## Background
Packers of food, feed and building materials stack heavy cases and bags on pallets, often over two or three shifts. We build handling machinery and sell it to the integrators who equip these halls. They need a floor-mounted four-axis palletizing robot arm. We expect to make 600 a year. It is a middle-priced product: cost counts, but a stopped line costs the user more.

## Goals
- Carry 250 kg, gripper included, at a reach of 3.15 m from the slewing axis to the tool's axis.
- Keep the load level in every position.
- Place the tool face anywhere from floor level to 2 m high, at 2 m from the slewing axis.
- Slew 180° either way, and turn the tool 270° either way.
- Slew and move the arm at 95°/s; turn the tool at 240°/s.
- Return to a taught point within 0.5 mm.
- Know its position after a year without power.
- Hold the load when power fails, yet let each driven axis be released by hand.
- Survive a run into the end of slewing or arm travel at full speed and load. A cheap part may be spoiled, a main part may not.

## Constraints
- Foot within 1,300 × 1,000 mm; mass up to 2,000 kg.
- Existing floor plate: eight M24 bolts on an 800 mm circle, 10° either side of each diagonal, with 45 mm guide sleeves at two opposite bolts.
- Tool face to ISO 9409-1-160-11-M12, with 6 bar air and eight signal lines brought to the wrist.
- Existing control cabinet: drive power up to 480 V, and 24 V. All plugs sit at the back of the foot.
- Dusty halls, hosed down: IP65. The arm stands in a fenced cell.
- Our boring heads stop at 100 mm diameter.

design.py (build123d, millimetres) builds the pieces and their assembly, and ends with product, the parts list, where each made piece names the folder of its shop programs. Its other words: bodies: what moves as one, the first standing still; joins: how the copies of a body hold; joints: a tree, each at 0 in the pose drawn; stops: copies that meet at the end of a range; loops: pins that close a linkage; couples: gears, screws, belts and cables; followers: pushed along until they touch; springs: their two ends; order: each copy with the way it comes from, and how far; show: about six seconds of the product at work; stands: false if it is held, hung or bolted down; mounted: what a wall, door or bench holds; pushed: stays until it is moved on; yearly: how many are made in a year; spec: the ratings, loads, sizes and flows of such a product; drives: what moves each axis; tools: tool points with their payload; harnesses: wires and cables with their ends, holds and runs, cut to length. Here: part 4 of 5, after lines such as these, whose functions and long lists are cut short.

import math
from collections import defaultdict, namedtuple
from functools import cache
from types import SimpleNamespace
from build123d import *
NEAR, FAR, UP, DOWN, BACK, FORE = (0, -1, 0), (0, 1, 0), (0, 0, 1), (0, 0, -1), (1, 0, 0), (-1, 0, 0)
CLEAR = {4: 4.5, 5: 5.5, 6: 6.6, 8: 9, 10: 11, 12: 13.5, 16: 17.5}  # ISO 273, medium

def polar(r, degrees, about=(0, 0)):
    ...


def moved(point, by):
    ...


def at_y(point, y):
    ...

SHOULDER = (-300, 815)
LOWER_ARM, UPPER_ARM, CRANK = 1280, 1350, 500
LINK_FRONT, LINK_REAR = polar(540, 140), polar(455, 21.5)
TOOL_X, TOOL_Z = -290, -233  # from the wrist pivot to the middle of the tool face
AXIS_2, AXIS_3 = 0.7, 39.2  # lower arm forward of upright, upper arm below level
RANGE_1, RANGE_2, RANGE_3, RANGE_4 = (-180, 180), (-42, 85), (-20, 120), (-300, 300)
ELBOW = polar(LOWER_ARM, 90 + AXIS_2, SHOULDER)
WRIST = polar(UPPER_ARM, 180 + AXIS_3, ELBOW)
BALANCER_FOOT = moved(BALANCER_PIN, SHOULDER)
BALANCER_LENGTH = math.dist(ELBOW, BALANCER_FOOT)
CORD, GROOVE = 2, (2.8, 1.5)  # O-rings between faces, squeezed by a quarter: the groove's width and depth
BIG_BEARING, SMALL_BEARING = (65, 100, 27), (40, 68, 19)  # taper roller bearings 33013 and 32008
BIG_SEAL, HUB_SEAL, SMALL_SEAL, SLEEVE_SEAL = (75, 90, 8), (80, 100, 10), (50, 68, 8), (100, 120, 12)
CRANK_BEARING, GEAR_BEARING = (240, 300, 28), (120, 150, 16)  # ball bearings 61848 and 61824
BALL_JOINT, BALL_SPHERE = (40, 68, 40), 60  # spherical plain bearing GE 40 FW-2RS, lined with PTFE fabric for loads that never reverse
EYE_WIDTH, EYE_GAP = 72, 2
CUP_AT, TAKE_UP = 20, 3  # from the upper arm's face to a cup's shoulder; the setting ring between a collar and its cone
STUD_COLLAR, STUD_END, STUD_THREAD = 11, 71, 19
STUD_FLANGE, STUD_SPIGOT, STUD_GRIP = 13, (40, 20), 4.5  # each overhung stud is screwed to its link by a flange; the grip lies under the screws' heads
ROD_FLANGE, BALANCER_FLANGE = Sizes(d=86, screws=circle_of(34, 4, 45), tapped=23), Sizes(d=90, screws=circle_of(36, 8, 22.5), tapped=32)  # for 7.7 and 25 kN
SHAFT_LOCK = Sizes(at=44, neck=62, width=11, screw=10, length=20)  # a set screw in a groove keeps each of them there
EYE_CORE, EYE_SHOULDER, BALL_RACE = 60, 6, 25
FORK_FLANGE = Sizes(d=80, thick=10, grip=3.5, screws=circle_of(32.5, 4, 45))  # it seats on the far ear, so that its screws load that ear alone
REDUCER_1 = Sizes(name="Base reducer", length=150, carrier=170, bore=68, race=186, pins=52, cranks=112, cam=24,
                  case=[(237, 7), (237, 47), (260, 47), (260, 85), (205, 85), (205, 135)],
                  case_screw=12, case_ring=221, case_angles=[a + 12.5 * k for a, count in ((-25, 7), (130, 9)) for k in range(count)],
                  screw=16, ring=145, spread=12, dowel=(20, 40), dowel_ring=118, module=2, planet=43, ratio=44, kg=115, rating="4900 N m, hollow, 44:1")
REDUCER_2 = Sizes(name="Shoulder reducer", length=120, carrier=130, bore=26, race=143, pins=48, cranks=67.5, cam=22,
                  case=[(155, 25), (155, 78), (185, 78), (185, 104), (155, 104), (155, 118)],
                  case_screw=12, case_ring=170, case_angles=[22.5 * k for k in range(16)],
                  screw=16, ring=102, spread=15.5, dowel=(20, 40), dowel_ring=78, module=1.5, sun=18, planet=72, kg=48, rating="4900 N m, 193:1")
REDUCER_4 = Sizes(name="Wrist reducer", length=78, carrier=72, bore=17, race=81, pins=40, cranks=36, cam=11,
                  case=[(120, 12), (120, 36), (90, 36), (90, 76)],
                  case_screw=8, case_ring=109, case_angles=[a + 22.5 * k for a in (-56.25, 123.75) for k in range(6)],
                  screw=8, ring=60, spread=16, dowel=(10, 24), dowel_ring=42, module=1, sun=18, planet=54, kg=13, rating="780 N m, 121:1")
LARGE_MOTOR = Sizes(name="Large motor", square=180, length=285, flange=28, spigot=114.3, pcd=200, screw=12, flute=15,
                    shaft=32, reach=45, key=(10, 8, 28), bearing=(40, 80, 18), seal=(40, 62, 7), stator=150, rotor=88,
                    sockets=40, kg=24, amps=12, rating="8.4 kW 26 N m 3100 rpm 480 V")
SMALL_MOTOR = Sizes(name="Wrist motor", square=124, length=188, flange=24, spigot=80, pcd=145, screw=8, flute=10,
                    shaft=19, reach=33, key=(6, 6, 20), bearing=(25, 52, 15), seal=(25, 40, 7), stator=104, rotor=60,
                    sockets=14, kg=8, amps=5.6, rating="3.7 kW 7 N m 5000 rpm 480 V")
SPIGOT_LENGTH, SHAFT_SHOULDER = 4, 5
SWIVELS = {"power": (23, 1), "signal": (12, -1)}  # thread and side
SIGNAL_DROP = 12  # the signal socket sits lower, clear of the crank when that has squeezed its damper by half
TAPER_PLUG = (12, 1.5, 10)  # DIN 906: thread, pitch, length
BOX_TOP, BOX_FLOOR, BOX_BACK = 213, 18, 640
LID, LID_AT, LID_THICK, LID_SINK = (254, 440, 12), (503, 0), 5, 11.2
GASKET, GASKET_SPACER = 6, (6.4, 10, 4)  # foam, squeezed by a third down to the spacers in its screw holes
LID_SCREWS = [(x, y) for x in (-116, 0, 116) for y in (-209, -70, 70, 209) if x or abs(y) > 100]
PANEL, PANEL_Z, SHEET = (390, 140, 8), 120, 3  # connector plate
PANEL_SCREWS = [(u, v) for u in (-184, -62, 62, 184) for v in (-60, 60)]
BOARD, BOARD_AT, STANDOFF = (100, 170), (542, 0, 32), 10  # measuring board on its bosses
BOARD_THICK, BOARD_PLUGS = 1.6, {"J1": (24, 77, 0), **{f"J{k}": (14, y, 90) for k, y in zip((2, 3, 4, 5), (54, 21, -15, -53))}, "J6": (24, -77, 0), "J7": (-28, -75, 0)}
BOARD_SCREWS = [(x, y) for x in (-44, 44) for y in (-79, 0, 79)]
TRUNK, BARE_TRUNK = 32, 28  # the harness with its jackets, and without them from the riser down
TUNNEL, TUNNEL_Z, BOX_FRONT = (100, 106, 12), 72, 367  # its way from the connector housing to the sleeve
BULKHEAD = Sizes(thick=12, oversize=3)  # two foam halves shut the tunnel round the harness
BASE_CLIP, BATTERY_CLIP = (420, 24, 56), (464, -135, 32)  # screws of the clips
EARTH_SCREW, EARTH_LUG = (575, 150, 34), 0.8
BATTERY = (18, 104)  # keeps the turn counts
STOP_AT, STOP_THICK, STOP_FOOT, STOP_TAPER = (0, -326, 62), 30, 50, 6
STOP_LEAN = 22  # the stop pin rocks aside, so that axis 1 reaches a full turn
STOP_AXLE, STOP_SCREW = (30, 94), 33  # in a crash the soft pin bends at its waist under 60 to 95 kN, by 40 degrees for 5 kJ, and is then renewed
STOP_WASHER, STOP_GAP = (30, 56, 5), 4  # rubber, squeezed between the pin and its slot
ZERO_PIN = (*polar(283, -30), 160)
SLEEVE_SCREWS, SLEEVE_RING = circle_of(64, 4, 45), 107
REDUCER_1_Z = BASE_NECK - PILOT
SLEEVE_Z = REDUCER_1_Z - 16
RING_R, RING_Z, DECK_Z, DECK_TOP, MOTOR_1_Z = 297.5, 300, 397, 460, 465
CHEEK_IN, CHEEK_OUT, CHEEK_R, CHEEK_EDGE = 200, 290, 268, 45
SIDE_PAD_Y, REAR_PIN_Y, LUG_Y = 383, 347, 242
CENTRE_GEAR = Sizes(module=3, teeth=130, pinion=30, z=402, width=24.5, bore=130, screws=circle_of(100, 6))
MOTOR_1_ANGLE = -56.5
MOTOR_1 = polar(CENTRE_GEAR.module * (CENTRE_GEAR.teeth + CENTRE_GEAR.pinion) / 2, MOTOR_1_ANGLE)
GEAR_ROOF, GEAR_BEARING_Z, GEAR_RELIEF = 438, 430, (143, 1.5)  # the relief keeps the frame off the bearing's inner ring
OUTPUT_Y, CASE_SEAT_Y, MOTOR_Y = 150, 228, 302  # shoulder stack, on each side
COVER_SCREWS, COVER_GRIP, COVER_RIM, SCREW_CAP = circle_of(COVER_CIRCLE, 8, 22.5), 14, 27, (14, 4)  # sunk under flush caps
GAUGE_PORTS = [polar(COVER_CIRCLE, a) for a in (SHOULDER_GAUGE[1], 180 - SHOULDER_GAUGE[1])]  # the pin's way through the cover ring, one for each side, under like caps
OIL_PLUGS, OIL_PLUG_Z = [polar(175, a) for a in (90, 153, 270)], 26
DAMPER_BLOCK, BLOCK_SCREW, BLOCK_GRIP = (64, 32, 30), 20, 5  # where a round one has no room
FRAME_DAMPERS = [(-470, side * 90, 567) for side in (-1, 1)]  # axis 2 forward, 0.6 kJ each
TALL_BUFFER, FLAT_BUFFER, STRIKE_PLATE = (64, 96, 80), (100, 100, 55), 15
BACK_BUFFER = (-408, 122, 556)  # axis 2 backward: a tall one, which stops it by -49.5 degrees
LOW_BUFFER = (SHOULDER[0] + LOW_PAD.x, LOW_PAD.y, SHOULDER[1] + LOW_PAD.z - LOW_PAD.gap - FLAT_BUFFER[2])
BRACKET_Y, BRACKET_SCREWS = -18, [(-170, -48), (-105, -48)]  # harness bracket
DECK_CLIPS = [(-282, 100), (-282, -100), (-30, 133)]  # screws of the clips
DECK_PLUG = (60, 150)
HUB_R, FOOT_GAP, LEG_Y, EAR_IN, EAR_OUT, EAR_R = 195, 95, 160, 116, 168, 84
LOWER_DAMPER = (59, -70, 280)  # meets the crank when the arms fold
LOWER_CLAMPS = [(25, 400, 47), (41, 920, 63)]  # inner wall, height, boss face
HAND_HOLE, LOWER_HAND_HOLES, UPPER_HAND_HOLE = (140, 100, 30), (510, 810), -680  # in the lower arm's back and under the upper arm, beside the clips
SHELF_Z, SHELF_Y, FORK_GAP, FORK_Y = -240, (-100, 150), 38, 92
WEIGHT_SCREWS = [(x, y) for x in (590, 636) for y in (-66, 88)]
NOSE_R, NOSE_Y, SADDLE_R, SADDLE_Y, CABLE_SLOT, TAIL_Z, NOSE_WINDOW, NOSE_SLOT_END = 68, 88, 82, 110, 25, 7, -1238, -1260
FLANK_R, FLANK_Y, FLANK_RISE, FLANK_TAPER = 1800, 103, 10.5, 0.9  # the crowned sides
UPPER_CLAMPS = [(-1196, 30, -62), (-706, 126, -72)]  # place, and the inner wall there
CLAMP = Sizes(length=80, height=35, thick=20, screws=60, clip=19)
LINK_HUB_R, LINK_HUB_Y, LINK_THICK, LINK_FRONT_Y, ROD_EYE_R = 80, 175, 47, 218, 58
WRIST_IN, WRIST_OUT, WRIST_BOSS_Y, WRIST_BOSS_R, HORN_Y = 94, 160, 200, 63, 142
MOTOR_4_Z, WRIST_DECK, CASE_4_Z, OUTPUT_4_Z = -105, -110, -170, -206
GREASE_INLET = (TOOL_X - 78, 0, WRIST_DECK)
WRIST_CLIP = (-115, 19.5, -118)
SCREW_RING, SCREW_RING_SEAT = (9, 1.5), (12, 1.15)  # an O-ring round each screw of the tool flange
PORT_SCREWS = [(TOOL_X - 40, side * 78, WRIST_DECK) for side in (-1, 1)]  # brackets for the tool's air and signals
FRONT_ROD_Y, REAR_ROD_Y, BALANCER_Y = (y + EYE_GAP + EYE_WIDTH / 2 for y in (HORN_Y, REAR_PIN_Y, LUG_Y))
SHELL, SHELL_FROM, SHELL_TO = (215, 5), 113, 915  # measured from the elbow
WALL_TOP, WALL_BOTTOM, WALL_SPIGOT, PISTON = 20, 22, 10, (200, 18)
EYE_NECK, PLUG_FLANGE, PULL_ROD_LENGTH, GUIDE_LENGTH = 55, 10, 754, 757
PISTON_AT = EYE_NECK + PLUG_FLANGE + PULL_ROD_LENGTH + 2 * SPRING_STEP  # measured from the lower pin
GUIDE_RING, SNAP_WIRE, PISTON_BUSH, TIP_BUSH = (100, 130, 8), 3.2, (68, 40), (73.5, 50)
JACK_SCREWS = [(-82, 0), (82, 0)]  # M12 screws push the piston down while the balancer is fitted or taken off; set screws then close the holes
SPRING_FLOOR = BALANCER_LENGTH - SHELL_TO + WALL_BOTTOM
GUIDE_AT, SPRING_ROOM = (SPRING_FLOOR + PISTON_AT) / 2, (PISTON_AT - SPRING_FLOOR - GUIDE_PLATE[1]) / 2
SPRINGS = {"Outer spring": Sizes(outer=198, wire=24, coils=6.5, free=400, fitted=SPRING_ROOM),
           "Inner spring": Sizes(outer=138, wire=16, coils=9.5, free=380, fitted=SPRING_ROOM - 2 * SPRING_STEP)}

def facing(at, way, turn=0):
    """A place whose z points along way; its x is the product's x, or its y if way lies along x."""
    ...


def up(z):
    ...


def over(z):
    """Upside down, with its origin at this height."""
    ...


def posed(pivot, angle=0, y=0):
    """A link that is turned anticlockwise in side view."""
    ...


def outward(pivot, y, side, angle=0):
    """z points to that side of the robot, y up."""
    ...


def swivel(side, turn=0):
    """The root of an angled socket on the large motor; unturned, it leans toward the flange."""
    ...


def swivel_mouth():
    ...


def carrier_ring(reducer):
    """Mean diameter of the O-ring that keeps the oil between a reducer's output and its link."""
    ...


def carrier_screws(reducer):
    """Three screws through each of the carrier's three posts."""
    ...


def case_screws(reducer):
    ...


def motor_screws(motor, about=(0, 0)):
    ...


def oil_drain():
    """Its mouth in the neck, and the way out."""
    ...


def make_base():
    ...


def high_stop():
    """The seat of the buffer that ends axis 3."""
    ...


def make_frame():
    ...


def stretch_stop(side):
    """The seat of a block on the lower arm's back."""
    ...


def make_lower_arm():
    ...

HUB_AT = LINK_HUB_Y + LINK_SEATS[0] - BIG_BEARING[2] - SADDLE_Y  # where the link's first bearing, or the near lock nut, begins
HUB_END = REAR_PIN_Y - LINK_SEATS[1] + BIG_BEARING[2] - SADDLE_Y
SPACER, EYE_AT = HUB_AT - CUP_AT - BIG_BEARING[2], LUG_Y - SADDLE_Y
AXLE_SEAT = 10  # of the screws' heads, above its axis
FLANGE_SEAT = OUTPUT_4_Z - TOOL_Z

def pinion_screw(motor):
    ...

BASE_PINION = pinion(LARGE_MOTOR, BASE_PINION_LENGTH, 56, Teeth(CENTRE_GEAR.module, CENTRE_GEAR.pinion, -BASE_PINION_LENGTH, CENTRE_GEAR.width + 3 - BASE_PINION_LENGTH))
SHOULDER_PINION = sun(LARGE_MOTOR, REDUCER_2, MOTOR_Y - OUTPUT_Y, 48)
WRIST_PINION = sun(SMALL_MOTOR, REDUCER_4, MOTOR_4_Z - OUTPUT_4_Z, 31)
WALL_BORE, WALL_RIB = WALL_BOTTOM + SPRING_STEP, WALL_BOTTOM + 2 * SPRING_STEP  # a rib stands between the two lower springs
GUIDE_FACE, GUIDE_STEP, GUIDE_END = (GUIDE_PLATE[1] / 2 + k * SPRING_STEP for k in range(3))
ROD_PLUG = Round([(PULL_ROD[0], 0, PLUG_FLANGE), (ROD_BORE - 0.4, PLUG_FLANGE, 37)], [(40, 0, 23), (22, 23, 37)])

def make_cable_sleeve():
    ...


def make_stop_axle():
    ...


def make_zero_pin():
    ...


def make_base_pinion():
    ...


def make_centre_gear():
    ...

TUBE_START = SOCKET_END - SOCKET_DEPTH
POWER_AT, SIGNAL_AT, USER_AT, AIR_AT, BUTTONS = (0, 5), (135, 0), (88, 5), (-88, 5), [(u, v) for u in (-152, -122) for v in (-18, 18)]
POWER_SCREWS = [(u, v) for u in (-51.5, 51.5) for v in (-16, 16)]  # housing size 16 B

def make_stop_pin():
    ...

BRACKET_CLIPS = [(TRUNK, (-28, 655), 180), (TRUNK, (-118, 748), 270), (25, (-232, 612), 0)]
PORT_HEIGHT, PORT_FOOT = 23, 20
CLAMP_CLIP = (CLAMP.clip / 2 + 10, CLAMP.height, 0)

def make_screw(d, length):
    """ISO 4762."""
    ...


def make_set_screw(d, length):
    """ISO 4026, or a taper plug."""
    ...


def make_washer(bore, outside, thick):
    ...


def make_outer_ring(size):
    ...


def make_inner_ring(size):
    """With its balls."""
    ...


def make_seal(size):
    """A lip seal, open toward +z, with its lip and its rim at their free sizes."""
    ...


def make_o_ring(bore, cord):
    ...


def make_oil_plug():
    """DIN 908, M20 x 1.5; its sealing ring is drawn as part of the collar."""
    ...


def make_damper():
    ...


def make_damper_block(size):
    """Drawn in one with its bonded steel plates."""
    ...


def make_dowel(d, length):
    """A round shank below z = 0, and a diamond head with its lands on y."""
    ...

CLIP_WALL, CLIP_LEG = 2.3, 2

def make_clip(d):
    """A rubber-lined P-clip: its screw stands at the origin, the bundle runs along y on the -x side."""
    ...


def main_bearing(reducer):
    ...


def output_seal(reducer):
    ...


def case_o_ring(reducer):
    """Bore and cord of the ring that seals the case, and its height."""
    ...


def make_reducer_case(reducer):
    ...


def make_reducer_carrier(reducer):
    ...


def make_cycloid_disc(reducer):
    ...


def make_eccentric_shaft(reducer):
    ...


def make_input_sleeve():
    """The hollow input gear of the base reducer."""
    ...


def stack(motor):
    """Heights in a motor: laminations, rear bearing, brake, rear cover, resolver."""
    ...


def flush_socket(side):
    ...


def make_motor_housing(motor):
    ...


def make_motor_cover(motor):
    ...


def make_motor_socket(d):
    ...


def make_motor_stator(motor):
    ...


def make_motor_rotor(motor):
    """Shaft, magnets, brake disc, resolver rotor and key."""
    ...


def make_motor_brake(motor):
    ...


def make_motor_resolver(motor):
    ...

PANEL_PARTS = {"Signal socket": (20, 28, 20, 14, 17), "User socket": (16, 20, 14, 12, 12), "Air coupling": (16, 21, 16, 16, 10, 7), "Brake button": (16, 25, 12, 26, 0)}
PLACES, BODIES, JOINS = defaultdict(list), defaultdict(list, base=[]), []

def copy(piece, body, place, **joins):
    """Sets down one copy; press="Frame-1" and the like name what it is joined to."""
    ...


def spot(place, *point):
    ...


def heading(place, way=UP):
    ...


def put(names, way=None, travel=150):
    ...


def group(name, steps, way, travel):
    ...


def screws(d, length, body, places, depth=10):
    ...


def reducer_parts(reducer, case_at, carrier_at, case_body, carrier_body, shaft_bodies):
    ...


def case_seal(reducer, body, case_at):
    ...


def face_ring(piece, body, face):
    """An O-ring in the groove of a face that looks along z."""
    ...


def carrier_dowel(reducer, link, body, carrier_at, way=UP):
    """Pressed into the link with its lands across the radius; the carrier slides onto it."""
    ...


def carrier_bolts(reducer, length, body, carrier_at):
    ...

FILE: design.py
def fit_motor(motor, axis, place, body, spin, gear_name, gear, screw_length):
    """The pinion goes on the motor at the bench; both are then screwed to their seat."""
    at, name, rotor, turning = stack(motor), motor.name, f"rotor {axis}", place * Rot(0, 0, spin)
    parts = [copy(f"{name} {part}", body, place) for part in ("housing", "cover", "stator", "brake", "resolver")]
    parts += [copy(f"{name} rotor", rotor, turning), copy(f"{name} seal", body, place * over(motor.seal[2] - SPIGOT_LENGTH))]
    if motor is LARGE_MOTOR:
        parts += [copy(f"{name} {use} socket", body, place * up(-SIGNAL_DROP * (use == "signal")) * swivel(side, -90 * (axis == 1))) for use, (_, side) in SWIVELS.items()]  # on axis 1 they are turned away from the sleeve
    for z in (at.front, at.bearing):
        parts += [copy(f"{name} bearing outer ring", body, place * up(z)), copy(f"{name} bearing inner ring", rotor, place * up(z))]
    head = next(start for d, start, _ in gear.inside if d == CLEAR[pinion_screw(motor)])
    bench = [put(parts), put(copy(f"{name} O-ring", body, place * up(1.2)), heading(place, DOWN)), put(copy(gear_name, rotor, turning * up(-SHAFT_SHOULDER)), heading(place, DOWN)),
             screws(pinion_screw(motor), screw_length, rotor, [turning * over(head - SHAFT_SHOULDER)])]
    return [*group(f"motor {axis}", bench, heading(place), 320), screws(motor.screw, 45 if motor is LARGE_MOTOR else 35, body, [place * Pos(*p, motor.flange) for p in motor_screws(motor)])]


def taper_bearing(size, place, housing, housing_body, shaft_body):
    return [copy(f"{size} bearing cup", housing_body, place, press=housing), copy(f"{size} bearing cone", shaft_body, place)]


def stub_pivot(piece, place, ear, ear_body):
    """A shaft that is shrunk into the upper arm through a fork's ear, with the seal and the bearing in that ear."""
    way, shaft = heading(place), copy(piece, "upper arm", place, press="Upper arm-1")
    under = heading(UPPER_AT, DOWN)
    lock = copy("Shaft set screw", "upper arm", facing(spot(place, 0, 0, -SHAFT_LOCK.at), under) * up(SHAFT_LOCK.neck / 2 + SHAFT_LOCK.length))
    setting = [] if piece == "Link shaft" else [put(copy("Setting ring", "upper arm", place * up(CUP_AT - TAKE_UP)), way, 260)]
    return [put(shaft, way, 250), put(lock, under, 60), put(copy("Large seal", ear_body, place * up(8), press=ear), way, 260), *setting,
            put(taper_bearing("Large", place * up(CUP_AT), ear, ear_body, "upper arm"), way, 260)]


def stud(piece, flange, place, body):
    return [put(copy(piece, body, place), heading(place), 60), screws(8, 25, body, [place * Pos(*p, STUD_GRIP - STUD_FLANGE) for p in flange.screws])]


def lock_nut(size, place, body):
    return put(copy(f"{size} lock nut", body, place), heading(place))


def end_cap(size, place, housing, body):
    return put(copy(f"{size} end cap", body, place * up(-12 if size == "Large" else -8), press=housing), heading(place), 40)


def ball_joint(place, eye, eye_body, shaft_body):
    return [copy("Ball joint race", eye_body, place, press=eye), copy("Ball joint ball", shaft_body, place)]


def levelling_rod(body, piece, y, angle, ends):
    """A steel rod that is TIG-welded, with a 7 mm fillet round each socket, and then bored, on two overhung studs; an end is its pivot, the side that the stud points to, and the body that carries the stud."""
    turns = [posed(pivot, angle + 180 * k, y) * Rot(90 - 90 * side, 0, 0) for k, (pivot, side, _) in enumerate(ends)]
    pipe = copy(piece, body, turns[0] * facing((TUBE_START, 0, 0), BACK))
    studs, welding, seals, closing = [], [put(pipe)], [], []
    for turn, (pivot, side, carrier) in zip(turns, ends):
        place, first = outward(pivot, y - side * (EYE_WIDTH / 2 + EYE_GAP), side), STUD_COLLAR + SMALL_BEARING[2]
        eye, out, back = copy("Rod eye", body, turn, weld=pipe), heading(place), heading(place, DOWN)
        studs.append(stud("Rod stud", ROD_FLANGE, place, carrier))
        welding.append(put(eye, heading(turn, FORE)))
        seals += [put(taper_bearing("Small", place * over(first), eye, body, carrier), back), put(copy("Small seal", body, place * up(EYE_GAP + 0.5), press=eye), back)]
        closing += [put(copy("Shim pack", carrier, place * up(first)), out), put(taper_bearing("Small", place * up(first + EYE_SHOULDER), eye, body, carrier), out),
                    lock_nut("Small", place * up(first + EYE_SHOULDER + SMALL_BEARING[2]), carrier), end_cap("Small", place * up(EYE_GAP + EYE_WIDTH), eye, body)]
    return studs, group(body, welding + seals, FAR, 120), closing


def damper_block(body, place, piece="Damper block", size=DAMPER_BLOCK, path=None):
    name = copy(piece, body, place)
    return [{"put": [name], "path": path} if path else put(name, heading(place), 60), screws(6, 16, body, [place * Pos(x, 0, BLOCK_GRIP) for x in (-BLOCK_SCREW, BLOCK_SCREW)], size[2])]


HOLDS = {}


def clip(hold, d, body, place, nut=False, within=None, depth=45):
    """A clip with its screw, closed round the laid harness as it is put, or with the group named; the bundle runs along the place's y."""
    name = copy(f"Clip {d}", body, place)
    HOLDS[hold] = {"by": name, "at": spot(place, -d / 2 - 10, 0, d / 2 + CLIP_WALL), "along": heading(place, FAR), "after": f"@{within}" if within else name}
    steps = [put(name, heading(place), depth), screws(6, 12, body, [place * up(CLIP_LEG)], depth)]
    return steps + [put(copy("Nut M6", body, place * over(-SHEET)), heading(place, DOWN), 15)] if nut else steps


def panel_part(piece, body, place):
    return [put(copy(piece, body, place), heading(place), 40), put(copy(f"Panel nut {PANEL_PARTS[piece][0]}", body, place * over(-SHEET)), heading(place, DOWN), 30)]


def arm_clamp(hold, body, place, wall, path):
    """A clip is closed round a bight of the harness outside an arm's hand hole; a hand then holds its block to the wall for two screws from outside."""
    outside = [put(copy("Clip block", body, place)), *clip(hold, CLAMP.clip, body, place * facing(CLAMP_CLIP, FAR), within=hold)]
    return [{"group": hold, "steps": outside}, {"put": [f"@{hold}"], "path": path}, screws(8, 40, body, [place * facing((side * CLAMP.screws / 2, -wall, 0), NEAR) for side in (1, -1)])]


def gasket(piece, place, holes):
    """A foam gasket with a spacer in each screw hole."""
    return [put(copy(piece, "base", place), heading(place), 50), put([copy("Gasket spacer", "base", place * Pos(p)) for p in holes], heading(place), 20)]


LOWER_AT, CRANK_AT, UPPER_AT, WRIST_AT = posed(SHOULDER, AXIS_2), posed(SHOULDER, AXIS_3 - RANGE_3[0]), posed(ELBOW, AXIS_3), posed(WRIST)
CRANK_END, TAIL_END = polar(CRANK, AXIS_3, SHOULDER), polar(CRANK, AXIS_3, ELBOW)
BALANCER_AT = posed(BALANCER_FOOT, math.degrees(math.atan2(BALANCER_FOOT[0] - ELBOW[0], ELBOW[1] - BALANCER_FOOT[1])), -BALANCER_Y)
PANEL_AT = facing((BOX_BACK + GASKET_SPACER[2], 0, PANEL_Z), BACK)
BATTERY_AT = spot(Pos(BATTERY_CLIP), -BATTERY[0] / 2 - 10, 0, BATTERY[0] / 2 + CLIP_WALL)
BOARD_PLACE = Pos(BOARD_AT) * up(STANDOFF)
MOTORS = {1: Pos(*MOTOR_1, MOTOR_1_Z) * Rot(0, 0, 180), 2: outward(SHOULDER, MOTOR_Y, 1), 3: outward(SHOULDER, -MOTOR_Y, -1), 4: WRIST_AT * Pos(TOOL_X, 0, MOTOR_4_Z) * Rot(0, 0, 90)}
PORTS = [WRIST_AT * Pos(p) * Rot(0, 0, -90) * Pos(0, PORT_FOOT, 0) for p in PORT_SCREWS]


def build_base():
    pivot = facing(STOP_AT, NEAR)
    bench = [put(copy("Stop pin", "stop pin", pivot * up(-STOP_THICK / 2))), put(copy("Stop axle", "base", pivot), NEAR),
             *[put(copy("Friction washer", "base", facing(STOP_AT, way) * up(STOP_THICK / 2 + STOP_GAP - STOP_WASHER[2])), way) for way in (NEAR, FAR)]]
    return [put(copy("Base", "base", Pos())), put(copy("Zero pin", "base", Pos(ZERO_PIN), press="Base-1"), UP), put(copy("Taper plug", "base", facing(*oil_drain()) * up(-2)), oil_drain()[1], 30),
            *group("stop pin", bench, UP, 150), screws(12, 45, "base", [Pos(STOP_AT) * Pos(0, y, AXLE_SEAT) for y in (-STOP_SCREW, STOP_SCREW)], 60),
            face_ring("Sleeve O-ring", "base", up(SLEEVE_Z)), put(copy("Cable sleeve", "base", up(SLEEVE_Z)), UP), screws(6, 20, "base", [Pos(*p, SLEEVE_Z + 8) for p in SLEEVE_SCREWS])]


def build_axis_1():
    seat, toward_motor = up(REDUCER_1_Z), Rot(0, 0, MOTOR_1_ANGLE)
    parts = reducer_parts(REDUCER_1, seat, seat, "frame", "base", ["base"] * 3) + [copy("Base reducer input sleeve", "centre gear", toward_motor * seat)]
    steps = [face_ring("Base reducer output O-ring", "base", seat), carrier_dowel(REDUCER_1, "Base-1", "base", seat), put(parts, UP, 320), carrier_bolts(REDUCER_1, 160, "base", seat),
             case_seal(REDUCER_1, "frame", seat), put(copy("Centre gear", "centre gear", toward_motor * up(CENTRE_GEAR.z)), UP),
             screws(8, 40, "centre gear", [toward_motor * Pos(*p, CENTRE_GEAR.z + CENTRE_GEAR.width) for p in CENTRE_GEAR.screws]),
             put([copy("Gear bearing outer ring", "frame", up(GEAR_BEARING_Z)), copy("Gear bearing inner ring", "centre gear", up(GEAR_BEARING_Z), press=parts[-1])], UP),
             put(copy("Frame", "frame", Pos()), UP, 300), screws(12, 160, "frame", [Pos(*p, DECK_TOP - 20) for p in case_screws(REDUCER_1)]),
             put(copy("Sleeve seal", "frame", over(MOTOR_1_Z - 1), press="Frame-1"), UP), put(copy("Oil plug", "frame", Pos(*DECK_PLUG, DECK_TOP)), UP),
             *damper_block("frame", high_stop(), "Tall buffer", TALL_BUFFER, [[0, 0, 2], [0, 32, 0], [0, 0, 150]]),
             *damper_block("frame", facing(BACK_BUFFER, BACK, 90), "Tall buffer", TALL_BUFFER), *damper_block("frame", Pos(LOW_BUFFER), "Flat buffer", FLAT_BUFFER),
             put([copy("Damper", "frame", Pos(p)) for p in FRAME_DAMPERS], UP)]
    for hold, p, turn in zip(("deck 2", "deck 3", "deck 1"), DECK_CLIPS, (0, 0, 90)):  # screwed down while a driver reaches them; they snap shut by hand
        steps += clip(hold, 16, "frame", Pos(*p, DECK_TOP) * Rot(0, 0, turn), within="harness bracket")
    return steps + fit_motor(LARGE_MOTOR, 1, MOTORS[1], "frame", MOTOR_1_ANGLE + 180 / CENTRE_GEAR.pinion, "Base pinion", BASE_PINION, 25)


SHOULDER_DRIVES = [(2, 1, "lower arm", AXIS_2), (3, -1, "crank", AXIS_3 - RANGE_3[0])]  # axis, side, and the link with its angle


def build_shoulder():
    race = outward(SHOULDER, -99, -1)
    bench = [put(copy("Lower arm", "lower arm", LOWER_AT)), put(copy("Damper", "lower arm", LOWER_AT * facing(LOWER_DAMPER, BACK)), heading(LOWER_AT, BACK)),
             *damper_block("lower arm", LOWER_AT * stretch_stop(1)), *damper_block("lower arm", LOWER_AT * stretch_stop(-1)),
             put([copy("Crank bearing outer ring", "lower arm", race, press="Lower arm-1"), copy("Crank bearing inner ring", "crank", race, press="Crank-1")], NEAR),
             put(copy("Crank", "crank", CRANK_AT), NEAR)]
    steps = group("lower arm", bench, UP, 600)
    for axis, side, body, angle in SHOULDER_DRIVES:
        case_at, carrier_at = outward(SHOULDER, side * OUTPUT_Y, side), outward(SHOULDER, side * OUTPUT_Y, side, angle)
        steps += [face_ring("Shoulder reducer output O-ring", body, carrier_at), carrier_dowel(REDUCER_2, f"{body.capitalize()}-1", body, carrier_at),
                  put(reducer_parts(REDUCER_2, case_at, carrier_at, "frame", body, [f"eccentric {axis}{k}" for k in "abc"]), (0, side, 0), 200),
                  screws(12, 50, "frame", [case_at * Pos(*p, REDUCER_2.case[3][1]) for p in case_screws(REDUCER_2)]), carrier_bolts(REDUCER_2, 130, body, carrier_at), case_seal(REDUCER_2, "frame", case_at)]
    return steps


def shut_shoulder():
    """The arms lie on the assembly stand until these motors' brakes hold them. The plugs go in through the cover ring before it is pushed home."""
    steps = []
    for axis, side, _, angle in SHOULDER_DRIVES:
        cover_at, way = outward(SHOULDER, side * CHEEK_OUT, side), (0, side, 0)
        cover = copy("Cover ring", "frame", cover_at)
        bench = [put(cover), put([copy("Oil plug", "frame", cover_at * Pos(*p, OIL_PLUG_Z)) for p in OIL_PLUGS], way),
                 *fit_motor(LARGE_MOTOR, axis, MOTORS[axis], "frame", -side * angle, "Shoulder pinion", SHOULDER_PINION, 120)]
        steps += [*group(f"drive {axis}", bench, way, 320), screws(8, 30, "frame", [cover_at * Pos(*p, COVER_GRIP) for p in COVER_SCREWS]),
                  put([copy("Screw cap", "frame", cover_at * Pos(*p, COVER_RIM), press=cover) for p in COVER_SCREWS + GAUGE_PORTS], way, 30)]
    return steps + [put(copy("Counterweight", "crank", CRANK_AT), heading(CRANK_AT, BACK), 300), screws(16, 60, "crank", [CRANK_AT * Pos(*p, 0) * over(SHELF_Z - 27) for p in WEIGHT_SCREWS])]


def build_elbow():
    steps = [put(copy("Upper arm", "upper arm", UPPER_AT), UP, 400)]
    for piece, side in (("Link shaft", 1), ("Balancer shaft", -1)):
        place = outward(ELBOW, side * SADDLE_Y, side)
        steps += stub_pivot(piece, place, "Lower arm-1", "lower arm")
        steps += [put(copy("Elbow spacer", "upper arm", place * up(HUB_AT - SPACER)), heading(place), 200),
                  put(copy("Hub seal", "lower arm", place * over(EAR_OUT - SADDLE_Y - 0.5), press="Lower arm-1"), heading(place), 200)]
    steps.append(lock_nut("Large", place * up(HUB_AT), "upper arm"))

    rod_at = posed(CRANK_END, AXIS_2)
    bench, pins = [put(copy("Parallel rod", "parallel rod", rod_at))], []
    for pivot, body, angle in ((CRANK_END, "crank", AXIS_3 - RANGE_3[0]), (TAIL_END, "upper arm", AXIS_3)):
        shaft_at = outward(pivot, FORK_Y, -1, angle)
        race, ball = ball_joint(outward(pivot, 0, 1), "Parallel rod-1", "parallel rod", body)
        bench.append(put([race, ball], NEAR))
        bench += [put(copy("Small seal", "parallel rod", outward(pivot, 0, side) * over(EYE_WIDTH / 2 - 1), press="Parallel rod-1"), (0, side, 0)) for side in (1, -1)]
        bench.append(put(copy("Fork spacer", body, outward(pivot, -BALL_JOINT[2] / 2, -1)), NEAR))
        pins += [put(copy("Fork shaft", body, shaft_at, press=ball), FAR, 180), screws(6, 20, body, [shaft_at * Pos(p) * over(FORK_FLANGE.thick - FORK_FLANGE.grip) for p in FORK_FLANGE.screws])]
    steps += group("parallel rod", bench, UP, 300)
    steps[-1]["turn"] = {"at": list(at_y(CRANK_END, 0)), "axis": list(FAR), "angle": 8}
    return steps + pins


def build_wrist():
    seat = WRIST_AT * Pos(TOOL_X, 0, OUTPUT_4_Z)
    drive = [put(reducer_parts(REDUCER_4, seat, seat, "wrist", "flange", [f"eccentric 4{k}" for k in "abc"])), case_seal(REDUCER_4, "wrist", seat)]
    face, heads = WRIST_AT * Pos(TOOL_X, 0, TOOL_Z), [seat * Pos(*p, 0) * over(10 - FLANGE_SEAT) for p in carrier_screws(REDUCER_4)]
    flange = [put(copy("Tool flange", "flange", face)), face_ring("Wrist reducer output O-ring", "flange", seat), put(copy("Taper plug", "flange", face * over(8.5)), DOWN, 30),
              carrier_dowel(REDUCER_4, "Tool flange-1", "flange", seat),
              put([copy("Screw O-ring", "flange", seat * Pos(*p, SCREW_RING[1] / 2 - SCREW_RING_SEAT[1])) for p in carrier_screws(REDUCER_4)], UP, 30)]
    bench = [put(copy("Wrist housing", "wrist", WRIST_AT)), *group("wrist reducer", drive, DOWN, 120),
             screws(8, 40, "wrist", [seat * Pos(*p, 0) * over(REDUCER_4.case[0][1]) for p in case_screws(REDUCER_4)]),
             *group("tool flange", flange, DOWN, 100), screws(8, 30, "flange", heads),
             put(copy("Taper plug", "wrist", WRIST_AT * Pos(GREASE_INLET)), UP, 30),
             *fit_motor(SMALL_MOTOR, 4, MOTORS[4], "wrist", -90, "Wrist pinion", WRIST_PINION, 80)]
    for piece, place in zip(("Air coupling", "User socket"), PORTS):
        bench += [put(copy("Port bracket", "wrist", place), UP, 60), screws(6, 12, "wrist", [place * Pos(0, -PORT_FOOT, SHEET)]), *panel_part(piece, "wrist", place * facing((0, -SHEET, PORT_HEIGHT), NEAR))]
    steps = group("wrist", bench, heading(UPPER_AT, FORE), 300)
    for side in (1, -1):
        place = outward(WRIST, side * NOSE_Y, side)
        steps += stub_pivot("Wrist shaft", place, "Wrist housing-1", "wrist")
        steps += [lock_nut("Large", place * up(CUP_AT + BIG_BEARING[2]), "upper arm"), end_cap("Large", place * up(WRIST_BOSS_Y - NOSE_Y), "Wrist housing-1", "wrist")]
    return steps


def build_linkage():
    place = outward(ELBOW, SADDLE_Y, 1)
    studs, rod, closing = levelling_rod("front rod", "Front tube", FRONT_ROD_Y, AXIS_3, [(moved(WRIST, LINK_FRONT), 1, "wrist"), (moved(ELBOW, LINK_FRONT), -1, "link")])
    bench = [put(copy("Link", "link", posed(ELBOW))), *studs[1], put(taper_bearing("Large", place * over(HUB_AT + BIG_BEARING[2]), "Link-1", "link", "upper arm"), NEAR),
             put(copy("Hub seal", "link", place * up(LINK_HUB_Y - SADDLE_Y + 1), press="Link-1"), NEAR)]
    steps = [*studs[0], *rod, *group("link", bench, FAR, 220), put(copy("Link spacer", "upper arm", place * up(HUB_AT + BIG_BEARING[2])), FAR),
             put(taper_bearing("Large", place * up(HUB_END - BIG_BEARING[2]), "Link-1", "link", "upper arm"), FAR),
             lock_nut("Large", place * up(HUB_END), "upper arm"), end_cap("Large", place * up(REAR_PIN_Y - SADDLE_Y), "Link-1", "link"), *closing]
    studs, rod, closing = levelling_rod("rear rod", "Rear tube", REAR_ROD_Y, 90 + AXIS_2, [(moved(SHOULDER, LINK_REAR), 1, "frame"), (moved(ELBOW, LINK_REAR), 1, "link")])
    return steps + studs[0] + studs[1] + rod + closing


SPRING_ENDS = []


def spring_pair(floor, under, above):
    """An outer and an inner spring between two bodies of the balancer."""
    steps = []
    for piece, spring in SPRINGS.items():
        start = floor + (SPRING_ROOM - spring.fitted) / 2
        name = copy(piece, under, BALANCER_AT * up(start))
        SPRING_ENDS.append({"copy": name, "from": [under, spot(BALANCER_AT, 0, 0, start)], "to": [above, spot(BALANCER_AT, 0, 0, start + spring.fitted)]})
        steps.append(put(name, heading(BALANCER_AT, DOWN), 800))
    return steps


def build_balancer():
    # A press holds the springs short until the shell is welded shut; here they go in at their fitted length
    rod, shell, above, below = "balancer rod", "balancer shell", heading(BALANCER_AT), heading(BALANCER_AT, DOWN)
    top, bottom = (BALANCER_AT * up(BALANCER_LENGTH - z) for z in (SHELL_FROM, SHELL_TO))
    guide = [put(copy("Guide tube", shell, top * up(-GUIDE_LENGTH), weld="Top wall-1")), put(copy("Tip bush", shell, top * up(-GUIDE_LENGTH), press="Guide tube-1"), below)]
    wall = [put(copy("Bottom wall", shell, bottom)), put(copy("Guide ring", shell, bottom), below), put(copy("Snap ring", shell, bottom * up(WALL_BORE + SNAP_WIRE / 2)), above)]
    eye = [put(copy("Pull eye", rod, BALANCER_AT)), put(copy("Rod plug", rod, BALANCER_AT * up(EYE_NECK), weld="Pull rod-1"), above),
           screws(20, 35, rod, [BALANCER_AT * up(EYE_NECK + ROD_PLUG.outside[-1][2])])]
    bench = [put(copy("Pull rod", rod, BALANCER_AT * up(EYE_NECK + PLUG_FLANGE))), put(copy("Piston", rod, BALANCER_AT * up(PISTON_AT), weld="Pull rod-1"), above),
             put(copy("Piston bush", rod, BALANCER_AT * up(PISTON_AT + PISTON[1] - PISTON_BUSH[1]), press="Piston-1"), above), *group("guide tube", guide, below, 900),
             *spring_pair(GUIDE_AT + GUIDE_FACE, "spring guide", rod), put(copy("Spring guide", "spring guide", BALANCER_AT * up(GUIDE_AT)), below, 800), *spring_pair(SPRING_FLOOR, shell, "spring guide"),
             *group("bottom wall", wall, below, 100), *group("pull eye", eye, below, 100),
             put(copy("Shell", shell, bottom * up(WALL_BOTTOM - WALL_SPIGOT), weld="Bottom wall-1"), above, 850), put(copy("Top wall", shell, top * up(-WALL_TOP), weld="Shell-1"), above),
             put(copy("Shell eye", shell, BALANCER_AT * up(BALANCER_LENGTH), weld="Top wall-1"), above)]
    steps, closing = stud("Balancer stud", BALANCER_FLANGE, outward(BALANCER_FOOT, -LUG_Y, -1), "frame"), []
    for pivot, housing, housing_body, body in ((BALANCER_FOOT, "Pull eye-1", rod, "frame"), (ELBOW, "Shell eye-1", shell, "upper arm")):
        place, middle = outward(pivot, -LUG_Y, -1), EYE_GAP + EYE_WIDTH / 2
        steps.append(put(copy("Eye spacer", body, place * up(STUD_COLLAR)), NEAR))
        bench += [put(ball_joint(place * up(middle), housing, housing_body, body), NEAR), put(copy("Small seal", housing_body, place * up(EYE_GAP + 1), press=housing), FAR)]
        closing += [lock_nut("Small", place * up(middle + BALL_JOINT[2] / 2), body), end_cap("Small", place * up(EYE_GAP + EYE_WIDTH), housing, housing_body)]
    return [*steps, *group("balancer", bench, NEAR, 150), *closing, put([copy("Jack hole screw", shell, top * Pos(p)) for p in JACK_SCREWS], above, 30)]


def bulkhead(turn):
    """One half, bedded into the tunnel's mouth with sealant, which also fills the gaps between the cables."""
    half = copy("Bulkhead", "base", facing((BOX_FRONT - BULKHEAD.thick, 0, TUNNEL_Z), BACK, turn), glue="Base-1")
    return {"put": [half], "path": [[BULKHEAD.thick + 10, 0, 0], [0, 0, BOX_TOP]]}

def build_electrics():
    battery_at, front = Pos(BATTERY_CLIP), PANEL_AT * up(SHEET)
    battery = [put(copy("Clip 18", "base", battery_at)), put(copy("Battery", "base", facing(BATTERY_AT, FAR), clamp=f"Clip 18-{len(PLACES['Clip 18'])}"), FAR)]
    socket_screws = [front * Pos(moved(p, POWER_AT)) for p in POWER_SCREWS]
    panel = [put(copy("Connector plate", "base", PANEL_AT)), put(copy("Power socket", "base", front * Pos(POWER_AT)), BACK), screws(4, 14, "base", [place * up(4) for place in socket_screws]),
             put([copy("Nut M4", "base", place * over(-SHEET)) for place in socket_screws], FORE, 20)]
    for piece, p in (("Signal socket", SIGNAL_AT), ("User socket", USER_AT), ("Air coupling", AIR_AT), *[("Brake button", p) for p in BUTTONS]):
        panel += panel_part(piece, "base", front * Pos(p))
    return [bulkhead(180), put([copy("Standoff", "base", Pos(BOARD_AT) * Pos(p)) for p in BOARD_SCREWS], UP, BOX_TOP), put(copy("Measuring board", "base", BOARD_PLACE), UP, BOX_TOP),
            screws(4, 8, "base", [BOARD_PLACE * Pos(*p, BOARD_THICK) for p in BOARD_SCREWS], BOX_TOP),
            *group("battery", battery, UP, BOX_TOP), screws(6, 12, "base", [battery_at * up(CLIP_LEG)], BOX_TOP),
            *gasket("Plate gasket", PANEL_AT * up(-GASKET_SPACER[2]), PANEL_SCREWS), *group("connector plate", panel, BACK, 150), screws(6, 16, "base", [front * Pos(p) for p in PANEL_SCREWS]),
            screws(6, 10, "base", [Pos(EARTH_SCREW) * up(EARTH_LUG)], BOX_TOP)]


def clip_harness():
    """The harness has been drawn in loose; it is clipped from the base outward."""
    steps = [bulkhead(0), *clip("base", BARE_TRUNK, "base", Pos(BASE_CLIP) * Rot(0, 0, 90), depth=BOX_TOP)]
    aside = [put(copy("Harness bracket", "frame", Pos(0, BRACKET_Y, DECK_TOP)))]
    for hold, (d, at, toward) in zip(("riser", "crown", "drop"), BRACKET_CLIPS):
        aside += clip(hold, d, "frame", posed(polar(d / 2 + 10, toward, at), toward, BRACKET_Y) * facing((0, 0, 0), FAR), nut=True, within="harness bracket")
    steps += [{"group": "harness bracket", "steps": aside}, {"put": ["@harness bracket"], "path": [[0, 0, 50], [650, 0, 0]]}, screws(6, 12, "frame", [Pos(*p, DECK_TOP + SHEET) for p in BRACKET_SCREWS])]
    for hold, (wall, z, face), hole in zip(("lower foot", "lower top"), LOWER_CLAMPS, LOWER_HAND_HOLES):
        path = [heading(LOWER_AT, move) for move in ((-10, 0, 0), (0, 0, hole - z), (160, 0, 0))]
        steps += arm_clamp(hold, "lower arm", LOWER_AT * Pos(wall, 0, z) * Rot(0, 0, 90), face - wall, path)
    for hold, (x, z, wall), (hole, drop, out) in zip(("upper middle", "upper nose"), UPPER_CLAMPS[::-1], ((UPPER_HAND_HOLE, 0, -220), (NOSE_WINDOW, -8, 200))):
        path = [heading(UPPER_AT, move) for move in ((0, -wall - (CLAMP.height + CLAMP.clip) / 2 - CLIP_WALL, 0), (hole - x, 0, drop), (0, 0, out))]
        steps += arm_clamp(hold, "upper arm", UPPER_AT * posed((x, z), FLANK_RISE, wall) * Rot(0, 90, 0), 25, path)
    return steps + clip("wrist", CLAMP.clip, "wrist", WRIST_AT * Pos(WRIST_CLIP) * Rot(0, 0, 90))


def shut_base():
    lid_at = Pos(*LID_AT, BOX_TOP - LID_THICK)
    return [*gasket("Lid gasket", lid_at * up(-GASKET_SPACER[2]), LID_SCREWS), put(copy("Base lid", "base", lid_at), UP, 50),
            put([copy("Lid screw", "base", lid_at * Pos(*p, LID_THICK)) for p in LID_SCREWS], UP, 30)]


ORDER = build_base() + build_axis_1() + build_shoulder() + build_elbow() + build_wrist() + build_linkage() + build_electrics() + shut_shoulder() + build_balancer() + clip_harness() + shut_base()


# ======== Motion
def hinge(name, on, moves, at, axis=NEAR, **more):
    return {"name": name, "type": "hinge", "on": on, "moves": moves, "at": list(at), "axis": list(axis), **more}


def pin(first, second, pivot, y):
    return {"between": [first, second], "at": list(at_y(pivot, y)), "axis": list(NEAR)}


def on_body(piece, body):
    return next(name for name in BODIES[body] if name.rsplit("-", 1)[0] == piece)


# The controller also keeps the two arms between 25 and 155 degrees apart, which gives the reach of 3.15 m.
JOINTS = [
    hinge("axis 1", "base", "frame", (0, 0, RING_Z), UP, range=list(RANGE_1)),
    hinge("axis 2", "frame", "lower arm", at_y(SHOULDER, OUTPUT_Y), range=[a - AXIS_2 for a in RANGE_2], after={"axis 3": sum(RANGE_2) / 2 - AXIS_3}),
    hinge("axis 3", "frame", "crank", at_y(SHOULDER, -OUTPUT_Y), range=[a - AXIS_3 for a in RANGE_3], after={"axis 2": sum(RANGE_3) / 2 - AXIS_2}),
    hinge("elbow", "lower arm", "upper arm", at_y(ELBOW, 0)),
    hinge("crank pin", "crank", "parallel rod", at_y(CRANK_END, 0)),
    hinge("link pivot", "upper arm", "link", at_y(ELBOW, (LINK_HUB_Y + REAR_PIN_Y) / 2)),
    hinge("rear rod foot", "frame", "rear rod", at_y(moved(SHOULDER, LINK_REAR), REAR_ROD_Y)),
    hinge("wrist pivot", "upper arm", "wrist", at_y(WRIST, 0)),
    hinge("front rod head", "link", "front rod", at_y(moved(ELBOW, LINK_FRONT), FRONT_ROD_Y)),
    hinge("axis 4", "wrist", "flange", spot(WRIST_AT, TOOL_X, 0, OUTPUT_4_Z), UP, range=list(RANGE_4)),
    hinge("balancer head", "upper arm", "balancer shell", at_y(ELBOW, -BALANCER_Y)),
    {"name": "balancer stroke", "type": "slide", "on": "balancer shell", "moves": "balancer rod", "at": spot(BALANCER_AT, 0, 0, BALANCER_LENGTH / 2), "axis": heading(BALANCER_AT, DOWN)},
    {"name": "spring guide", "type": "slide", "on": "balancer rod", "moves": "spring guide", "at": spot(BALANCER_AT, 0, 0, GUIDE_AT), "axis": heading(BALANCER_AT)},
    hinge("stop pin", "base", "stop pin", STOP_AT, range=[-STOP_LEAN, STOP_LEAN], holds_by=["Friction washer-1", "Stop pin-1"]),
    hinge("centre gear", "frame", "centre gear", (0, 0, CENTRE_GEAR.z), UP),
    *[hinge(f"rotor {axis}", "wrist" if axis == 4 else "frame", f"rotor {axis}", spot(place, 0, 0, 0), heading(place)) for axis, place in MOTORS.items()],
]
LOOPS = [pin("parallel rod", "upper arm", TAIL_END, 0), pin("rear rod", "link", moved(ELBOW, LINK_REAR), REAR_ROD_Y),
         pin("front rod", "wrist", moved(WRIST, LINK_FRONT), FRONT_ROD_Y), pin("balancer rod", "frame", BALANCER_FOOT, -BALANCER_Y)]
COUPLES = [{"follows": "centre gear", "drive": "axis 1", "ratio": -REDUCER_1.ratio, "between": ["Base reducer input sleeve-1", "Base reducer carrier-1"], "unit": True},
           {"follows": "rotor 1", "drive": "centre gear", "ratio": -CENTRE_GEAR.teeth / CENTRE_GEAR.pinion, "between": ["Base pinion-1", "Centre gear-1"]},
           {"follows": "spring guide", "drive": "balancer stroke", "ratio": 0.5, "between": ["Spring guide-1", "Outer spring-2"]}]  # like springs on both sides share the stroke
for number, gearbox, link_body, sun_gear, hand in ((2, REDUCER_2, "lower arm", "Shoulder pinion", -1), (3, REDUCER_2, "crank", "Shoulder pinion", 1), (4, REDUCER_4, "flange", "Wrist pinion", 1)):
    for eccentric in (f"eccentric {number}{k}" for k in "abc"):
        planet = BODIES[eccentric][0]
        planet_at = PLACES[f"{gearbox.name} eccentric shaft"][int(planet.rsplit("-", 1)[1]) - 1]
        JOINTS.append(hinge(eccentric, link_body, eccentric, spot(planet_at, 0, 0, gearbox.length / 2), heading(planet_at)))
        COUPLES.append({"follows": eccentric, "drive": f"axis {number}", "ratio": -hand * gearbox.pins, "between": [planet, on_body(f"{gearbox.name} disc", link_body)], "unit": True})
    COUPLES.append({"follows": f"rotor {number}", "drive": f"axis {number}", "ratio": hand * (1 + gearbox.pins * gearbox.planet / gearbox.sun),
                    "between": [on_body(sun_gear, f"rotor {number}"), planet], "planet": True})

# Rails, all from the controller's cabinet, which also holds the drivers, the contactors and the stop circuit:
#   480 V, 12 A for each of motors 1 to 3 and 5.6 A for motor 4, with peaks of 35 and 15 A for half a second: power socket, one screened cable a motor.
#   24 V, 0.3 A: signal socket, J1; it feeds the measuring board (fused, regulators for 9 and 3.3 V).
#   BRAKE, 24 V, 2.4 A from the brake contactor: J1, one diode a brake, J2 to J5, a screened pair in the motor's signal cable.
#   RELEASE, 24 V, 2.4 A: J1, J6, the four release buttons. A key switch in the cabinet gives it, and only while the drives are off.
#   7.2 V from the battery: J7; while the 24 V is off it pulses the resolvers and keeps the turn counts, on 0.15 mA, for more than two years.
# The cabinet fuses each rail; the battery has its own fuse. Earth goes to each motor in its cable, and to the base by a wire of its own.
# The screens of the motor cables end on the plugs' shells and the power socket's frame, those of the signal cables on the board, whose standoffs earth them.
# Resolvers and thermistors: screened twisted pairs, J2 to J5, which differ in width. Tool signals and air run from the connector plate to the wrist.
# Half a metre of the harness stands on axis 1 and takes its twist, 400 degrees a metre each way, which no jacketed cable of this size bears.
# So all jackets end under the riser's clip; from there to the base run loose fine-stranded cores (900 degrees a metre and more) and thin screened pairs (700),
# greased, in a slack braid, inside earthed metal. The twist strains the hose by 3 %, a third of what its least bend does.
CONTROLLER_NETS = ["+24V", "GND", "A", "B", "BRAKE", "0V", "PTC0", "PTC4", "RELEASE", "SCREEN"]
COLOURS = ["white", "brown", "green", "yellow", "grey", "pink", "blue", "red", "black", "violet", "clear"]  # DIN 47100, and the drain wire
# Contacts for U, V, W, earth and screen: M23 has 1, 2, earth, 4, 5, 6, of which 4 and 5 are kept for a brake; K-coded M12 has 1 to 4 and earth. Earth makes first.
POWER_PINS = {"M23 6": ("1", "2", "6", "PE", "shell"), "M12 power 5": ("1", "2", "3", "PE", "shell")}
JACKET_END = 40  # under the riser's clip


def motor_nets(axis):
    return ["EXC_P", "EXC_N", *[f"{winding}{axis}_{leg}" for winding in ("SIN", "COS") for leg in "PN"], f"PTC{axis - 1}", f"PTC{axis}", f"BRK{axis}", "0V", "SCREEN"]


def end(on, by, place, point, out, row=BACK, **more):
    return {"on": on, "by": by, "at": spot(place, *point), "out": heading(place, out), "row": heading(place, row), **more}


def panel_end(piece, number, by, **more):
    return end(f"{piece}-{number}", by, PLACES[piece][number - 1], (0, 0, -PANEL_PARTS[piece][3]), DOWN, **more)


def board_end(reference, **more):
    return {"board": "Measuring board-1", "ref": reference, **more}


def arm_harness():
    ends = {"tool in": panel_end("User socket", 2, "solder", pitch=1.6), "tool out": panel_end("User socket", 1, "lead", pitch=1.6),
            "air in": panel_end("Air coupling", 2, "fitting"), "air out": panel_end("Air coupling", 1, "fitting")}
    x, y, z = HOLDS["riser"]["at"]
    ends["jackets"] = {"by": "strip", "body": "frame", "at": [x, y, z - JACKET_END], "along": list(DOWN)}
    cables = [{"kind": "8x0.25 robot cable", "d": 6.3, "from": "jackets", "to": "tool out", "cores": [[f"TOOL{k}", f"T{k}", str(k), COLOURS[k - 1], 0.5] for k in range(1, 9)]},
              {"kind": "PU hose 10x7, soft torsion grade", "d": 10, "from": "air in", "to": "air out"}]
    wires = [[f"TOOL{k}", f"tool in.{k}", f"jackets.T{k}", f"0.25 mm2 flex {COLOURS[k - 1]}", 0.5] for k in range(1, 9)]
    for axis, place in MOTORS.items():
        motor, size, d, power_plug = (SMALL_MOTOR, 0.75, 6.9, "M12 power 5") if axis == 4 else (LARGE_MOTOR, 2.5, 10.1, "M23 6")
        ends |= {f"drive {axis}": end("Power socket-1", "screw", PLACES["Power socket"][0], (18 * axis - 45, 0, -14), DOWN, FAR, pitch=5), f"board {axis}": board_end(f"J{axis + 1}")}
        for (use, (_, side)), plug in zip(SWIVELS.items(), (power_plug, "M12 12")):
            socket = f"Large motor {use} socket"
            on, mouth = ("Wrist motor housing-1", place * flush_socket(side)) if axis == 4 else (f"{socket}-{axis}", PLACES[socket][axis - 1] * swivel_mouth())
            ends[f"{use} {axis}"] = end(on, plug, mouth, (0, 0, 0), UP)
        power = [*[(f"{phase}{axis}", colour, motor.amps) for phase, colour in zip("UVW", ("brown", "black", "grey"))], ("PE", "green-yellow", 0), ("SCREEN", COLOURS[-1], 0)]
        cables.append({"kind": f"4x{size} screened torsion robot cable", "d": d, "from": "jackets", "to": f"power {axis}",
                       "cores": [[net, f"M{axis}_{k}", POWER_PINS[power_plug][k - 1], colour, amps] for k, (net, colour, amps) in enumerate(power, 1)]})
        terminals = [*range(3 * axis - 2, 3 * axis + 1), "PE", "shell"]  # three of the socket's twelve contacts, and its earth frame
        wires += [[net, f"drive {axis}.{terminals[k - 1]}", f"jackets.M{axis}_{k}", f"{size} mm2 flex 600 V {colour}", amps] for k, (net, colour, amps) in enumerate(power, 1)]
        signals = [[net, str(k), f"S{axis}_{k}", COLOURS[k - 1], 0.6 if k in (9, 10) else 0.02] for k, net in enumerate(motor_nets(axis), 1)]
        cables.append({"kind": "5x2x0.25 pair-screened twisted torsion robot cable", "d": 7.8, "from": f"signal {axis}", "to": "jackets", "cores": signals})
        cables += [{"kind": "2x0.25 screened twisted torsion robot cable", "d": 2.8, "from": f"board {axis}", "to": "jackets", "cores": signals[k:k + 2]} for k in range(0, 10, 2)]
        wires.append(["SCREEN", f"board {axis}.11", f"jackets.S{axis}_11", f"0.25 mm2 flex {COLOURS[-1]}"])
    runs = [{"via": ["base", 960 - JACKET_END, [150, 0, 70], [20, 0, 160], [0, 0, 450], "jackets"], "cover": "braid"}, ["jackets", JACKET_END, "riser"],
            {"via": ["riser", 150, "crown", 205, "drop"], "cover": "ties"},
            {"via": ["crown", 655, spot(LOWER_AT, 0, 0, 20), spot(LOWER_AT, -50, 0, 200), "lower foot", 540, "lower top",
                     1150, spot(LOWER_AT, -5, 0, LOWER_ARM - 100), spot(UPPER_AT, -40, 0, 70), spot(UPPER_AT, -250, 0, 160), "upper middle",
                     515, "upper nose", 355, spot(WRIST_AT, 10, 0, -20), "wrist"], "cover": "ties"},
            {"via": ["tool in", 270, "base"], "cover": "braid"}, ["air in", 255, "base"],
            ["wrist", 220, spot(WRIST_AT, -235, 74, -92), "tool out"], ["wrist", 215, spot(WRIST_AT, -235, -74, -92), "air out"],
            ["wrist", 71, "power 4"], ["wrist", 77, "signal 4"], ["drop", 315, "deck 1"], ["deck 1", 275, "power 1"], ["deck 1", 360, "signal 1"]]
    for axis in MOTORS:
        x, y, _ = BOARD_PLUGS[f"J{axis + 1}"]
        runs += [{"via": via, "cover": "braid"} for via in ([f"drive {axis}", 235, "base"], [f"board {axis}", 320, spot(BOARD_PLACE, x - 50, 1.6 * y, 135), "base"])]
    for axis in (2, 3):
        runs.append(["drop", 215, f"deck {axis}"])
        for (use, (_, side)), length in zip(SWIVELS.items(), (300, 325)):
            through_cheek = [spot(MOTORS[axis], side * 20, -310, -100), spot(MOTORS[axis] * swivel(side) * swivel_mouth(), 0, 0, 130)]
            runs.append([f"deck {axis}", length, *through_cheek, f"{use} {axis}"])
    return {"name": "Arm", "after": "@connector plate", "ends": ends, "holds": HOLDS, "runs": runs, "cables": cables, "wires": wires}


HARNESSES = [
    arm_harness(),
    {"name": "Signals", "after": "@connector plate", "ends": {"socket": panel_end("Signal socket", 1, "solder", pitch=1.8), "board": board_end("J1")},
     "runs": [{"via": ["socket", 200, "board"], "cover": "twisted"}],
     "wires": [[net, f"socket.{k}", f"board.{k}", f"0.5 mm2 {COLOURS[k - 1]}", 2.5 if net in ("RELEASE", "BRAKE", "0V") else 0.3] for k, net in enumerate(CONTROLLER_NETS, 1)]},
    {"name": "Brake release", "after": "@connector plate",
     "ends": {"board": board_end("J6"), **{f"button {k}": panel_end("Brake button", k, "solder", pitch=6) for k in range(1, 5)}},
     "runs": [{"via": [f"button {k}", 200, "board"], "cover": "twisted"} for k in range(1, 5)],
     "wires": [[net, f"button {k}.{side}", f"board.{2 * k - 2 + side}", f"AWG22 {colour}", 0.6] for k in range(1, 5) for side, net, colour in ((1, "RELEASE", "red"), (2, f"BRK{k}", "orange"))]},
    {"name": "Earth", "after": "@connector plate",
     "ends": {"socket": end("Power socket-1", "screw", PLACES["Power socket"][0], (39, 0, -14), DOWN), "lug": end("Base-1", "ring M6", Pos(EARTH_SCREW), (0, 0, 0), NEAR, UP)},
     "runs": [["socket", 165, "lug"]], "wires": [["PE", "socket.1", "lug.1", "2.5 mm2 green-yellow"]]},
    {"name": "Battery", "after": "@connector plate", "ends": {"pack": end("Battery-1", "lead", PLACES["Battery"][0], (0, 0, BATTERY[1] / 2), UP, pitch=3), "board": board_end("J7")},
     "runs": [{"via": ["pack", 120, "board"], "cover": "twisted"}],
     "wires": [["VBAT", "pack.1", "board.1", "AWG24 red", 0.001], ["GND", "pack.2", "board.2", "AWG24 black", 0.001]]},
]

if __name__ == "__main__":
    assembly = Compound(children=[
        *[place * make_stop_pin() for place in PLACES["Stop pin"]],  # Stop pin
        *[place * make_stop_axle() for place in PLACES["Stop axle"]],  # Stop axle
        *[place * make_washer(*STOP_WASHER) for place in PLACES["Friction washer"]],  # Friction washer
        *[place * make_base() for place in PLACES["Base"]],  # Base
        *[place * make_zero_pin() for place in PLACES["Zero pin"]],  # Zero pin
        *[place * make_set_screw(TAPER_PLUG[0], TAPER_PLUG[2]) for place in PLACES["Taper plug"]],  # Taper plug
        *[place * make_screw(12, 45) for place in PLACES["Screw M12x45"]],  # Screw M12x45
        *[place * make_o_ring(SLEEVE_RING - CORD, CORD) for place in PLACES["Sleeve O-ring"]],  # Sleeve O-ring
        *[place * make_cable_sleeve() for place in PLACES["Cable sleeve"]],  # Cable sleeve
        *[place * make_screw(6, 20) for place in PLACES["Screw M6x20"]],  # Screw M6x20
        *[place * make_reducer_case(REDUCER_1) for place in PLACES["Base reducer case"]],  # Base reducer case
        *[place * make_reducer_carrier(REDUCER_1) for place in PLACES["Base reducer carrier"]],  # Base reducer carrier
        *[place * make_seal(output_seal(REDUCER_1)) for place in PLACES["Base reducer seal"]],  # Base reducer seal
        *[place * make_outer_ring(main_bearing(REDUCER_1)) for place in PLACES["Base reducer bearing outer ring"]],  # Base reducer bearing outer ring
        *[place * make_inner_ring(main_bearing(REDUCER_1)) for place in PLACES["Base reducer bearing inner ring"]],  # Base reducer bearing inner ring
        *[place * make_cycloid_disc(REDUCER_1) for place in PLACES["Base reducer disc"]],  # Base reducer disc
        *[place * make_eccentric_shaft(REDUCER_1) for place in PLACES["Base reducer eccentric shaft"]],  # Base reducer eccentric shaft
        *[place * make_input_sleeve() for place in PLACES["Base reducer input sleeve"]],  # Base reducer input sleeve
        *[place * make_o_ring(carrier_ring(REDUCER_1) - CORD, CORD) for place in PLACES["Base reducer output O-ring"]],  # Base reducer output O-ring
        *[place * make_dowel(*REDUCER_2.dowel) for place in PLACES["Dowel 20"]],  # Dowel 20
        *[place * make_screw(16, 160) for place in PLACES["Screw M16x160"]],  # Screw M16x160
        *[place * make_o_ring(*case_o_ring(REDUCER_1)[0]) for place in PLACES["Base reducer O-ring"]],  # Base reducer O-ring
        *[place * make_centre_gear() for place in PLACES["Centre gear"]],  # Centre gear
        *[place * make_screw(8, 40) for place in PLACES["Screw M8x40"]],  # Screw M8x40
        *[place * make_outer_ring(GEAR_BEARING) for place in PLACES["Gear bearing outer ring"]],  # Gear bearing outer ring
        *[place * make_inner_ring(GEAR_BEARING) for place in PLACES["Gear bearing inner ring"]],  # Gear bearing inner ring
        *[place * make_frame() for place in PLACES["Frame"]],  # Frame
        *[place * make_screw(12, 160) for place in PLACES["Screw M12x160"]],  # Screw M12x160
        *[place * make_seal(SLEEVE_SEAL) for place in PLACES["Sleeve seal"]],  # Sleeve seal
        *[place * make_oil_plug() for place in PLACES["Oil plug"]],  # Oil plug
        *[place * make_damper() for place in PLACES["Damper"]],  # Damper
        *[place * make_damper_block(DAMPER_BLOCK) for place in PLACES["Damper block"]],  # Damper block
        *[place * make_damper_block(TALL_BUFFER) for place in PLACES["Tall buffer"]],  # Tall buffer
        *[place * make_damper_block(FLAT_BUFFER) for place in PLACES["Flat buffer"]],  # Flat buffer
        *[place * make_screw(6, 16) for place in PLACES["Screw M6x16"]],  # Screw M6x16
        *[place * make_clip(16) for place in PLACES["Clip 16"]],  # Clip 16
        *[place * make_screw(6, 12) for place in PLACES["Screw M6x12"]],  # Screw M6x12
        *[place * make_motor_housing(LARGE_MOTOR) for place in PLACES["Large motor housing"]],  # Large motor housing
        *[place * make_motor_cover(LARGE_MOTOR) for place in PLACES["Large motor cover"]],  # Large motor cover
        *[place * make_motor_stator(LARGE_MOTOR) for place in PLACES["Large motor stator"]],  # Large motor stator
        *[place * make_motor_brake(LARGE_MOTOR) for place in PLACES["Large motor brake"]],  # Large motor brake
        *[place * make_motor_resolver(LARGE_MOTOR) for place in PLACES["Large motor resolver"]],  # Large motor resolver
        *[place * make_motor_rotor(LARGE_MOTOR) for place in PLACES["Large motor rotor"]],  # Large motor rotor
        *[place * make_seal(LARGE_MOTOR.seal) for place in PLACES["Large motor seal"]],  # Large motor seal
        *[place * make_motor_socket(SWIVELS["power"][0]) for place in PLACES["Large motor power socket"]],  # Large motor power socket
        *[place * make_motor_socket(SWIVELS["signal"][0]) for place in PLACES["Large motor signal socket"]],  # Large motor signal socket
        *[place * make_outer_ring(LARGE_MOTOR.bearing) for place in PLACES["Large motor bearing outer ring"]],  # Large motor bearing outer ring
        *[place * make_inner_ring(LARGE_MOTOR.bearing) for place in PLACES["Large motor bearing inner ring"]],  # Large motor bearing inner ring
        *[place * make_o_ring(round(LARGE_MOTOR.spigot + 6), 3) for place in PLACES["Large motor O-ring"]],  # Large motor O-ring
        *[place * make_base_pinion() for place in PLACES["Base pinion"]],  # Base pinion
        *[place * make_screw(8, 25) for place in PLACES["Screw M8x25"]],  # Screw M8x25
        *[place * make_lower_arm() for place in PLACES["Lower arm"]],  # Lower arm
        *[place * make_outer_ring(CRANK_BEARING) for place in PLACES["Crank bearing outer ring"]],  # Crank bearing outer ring
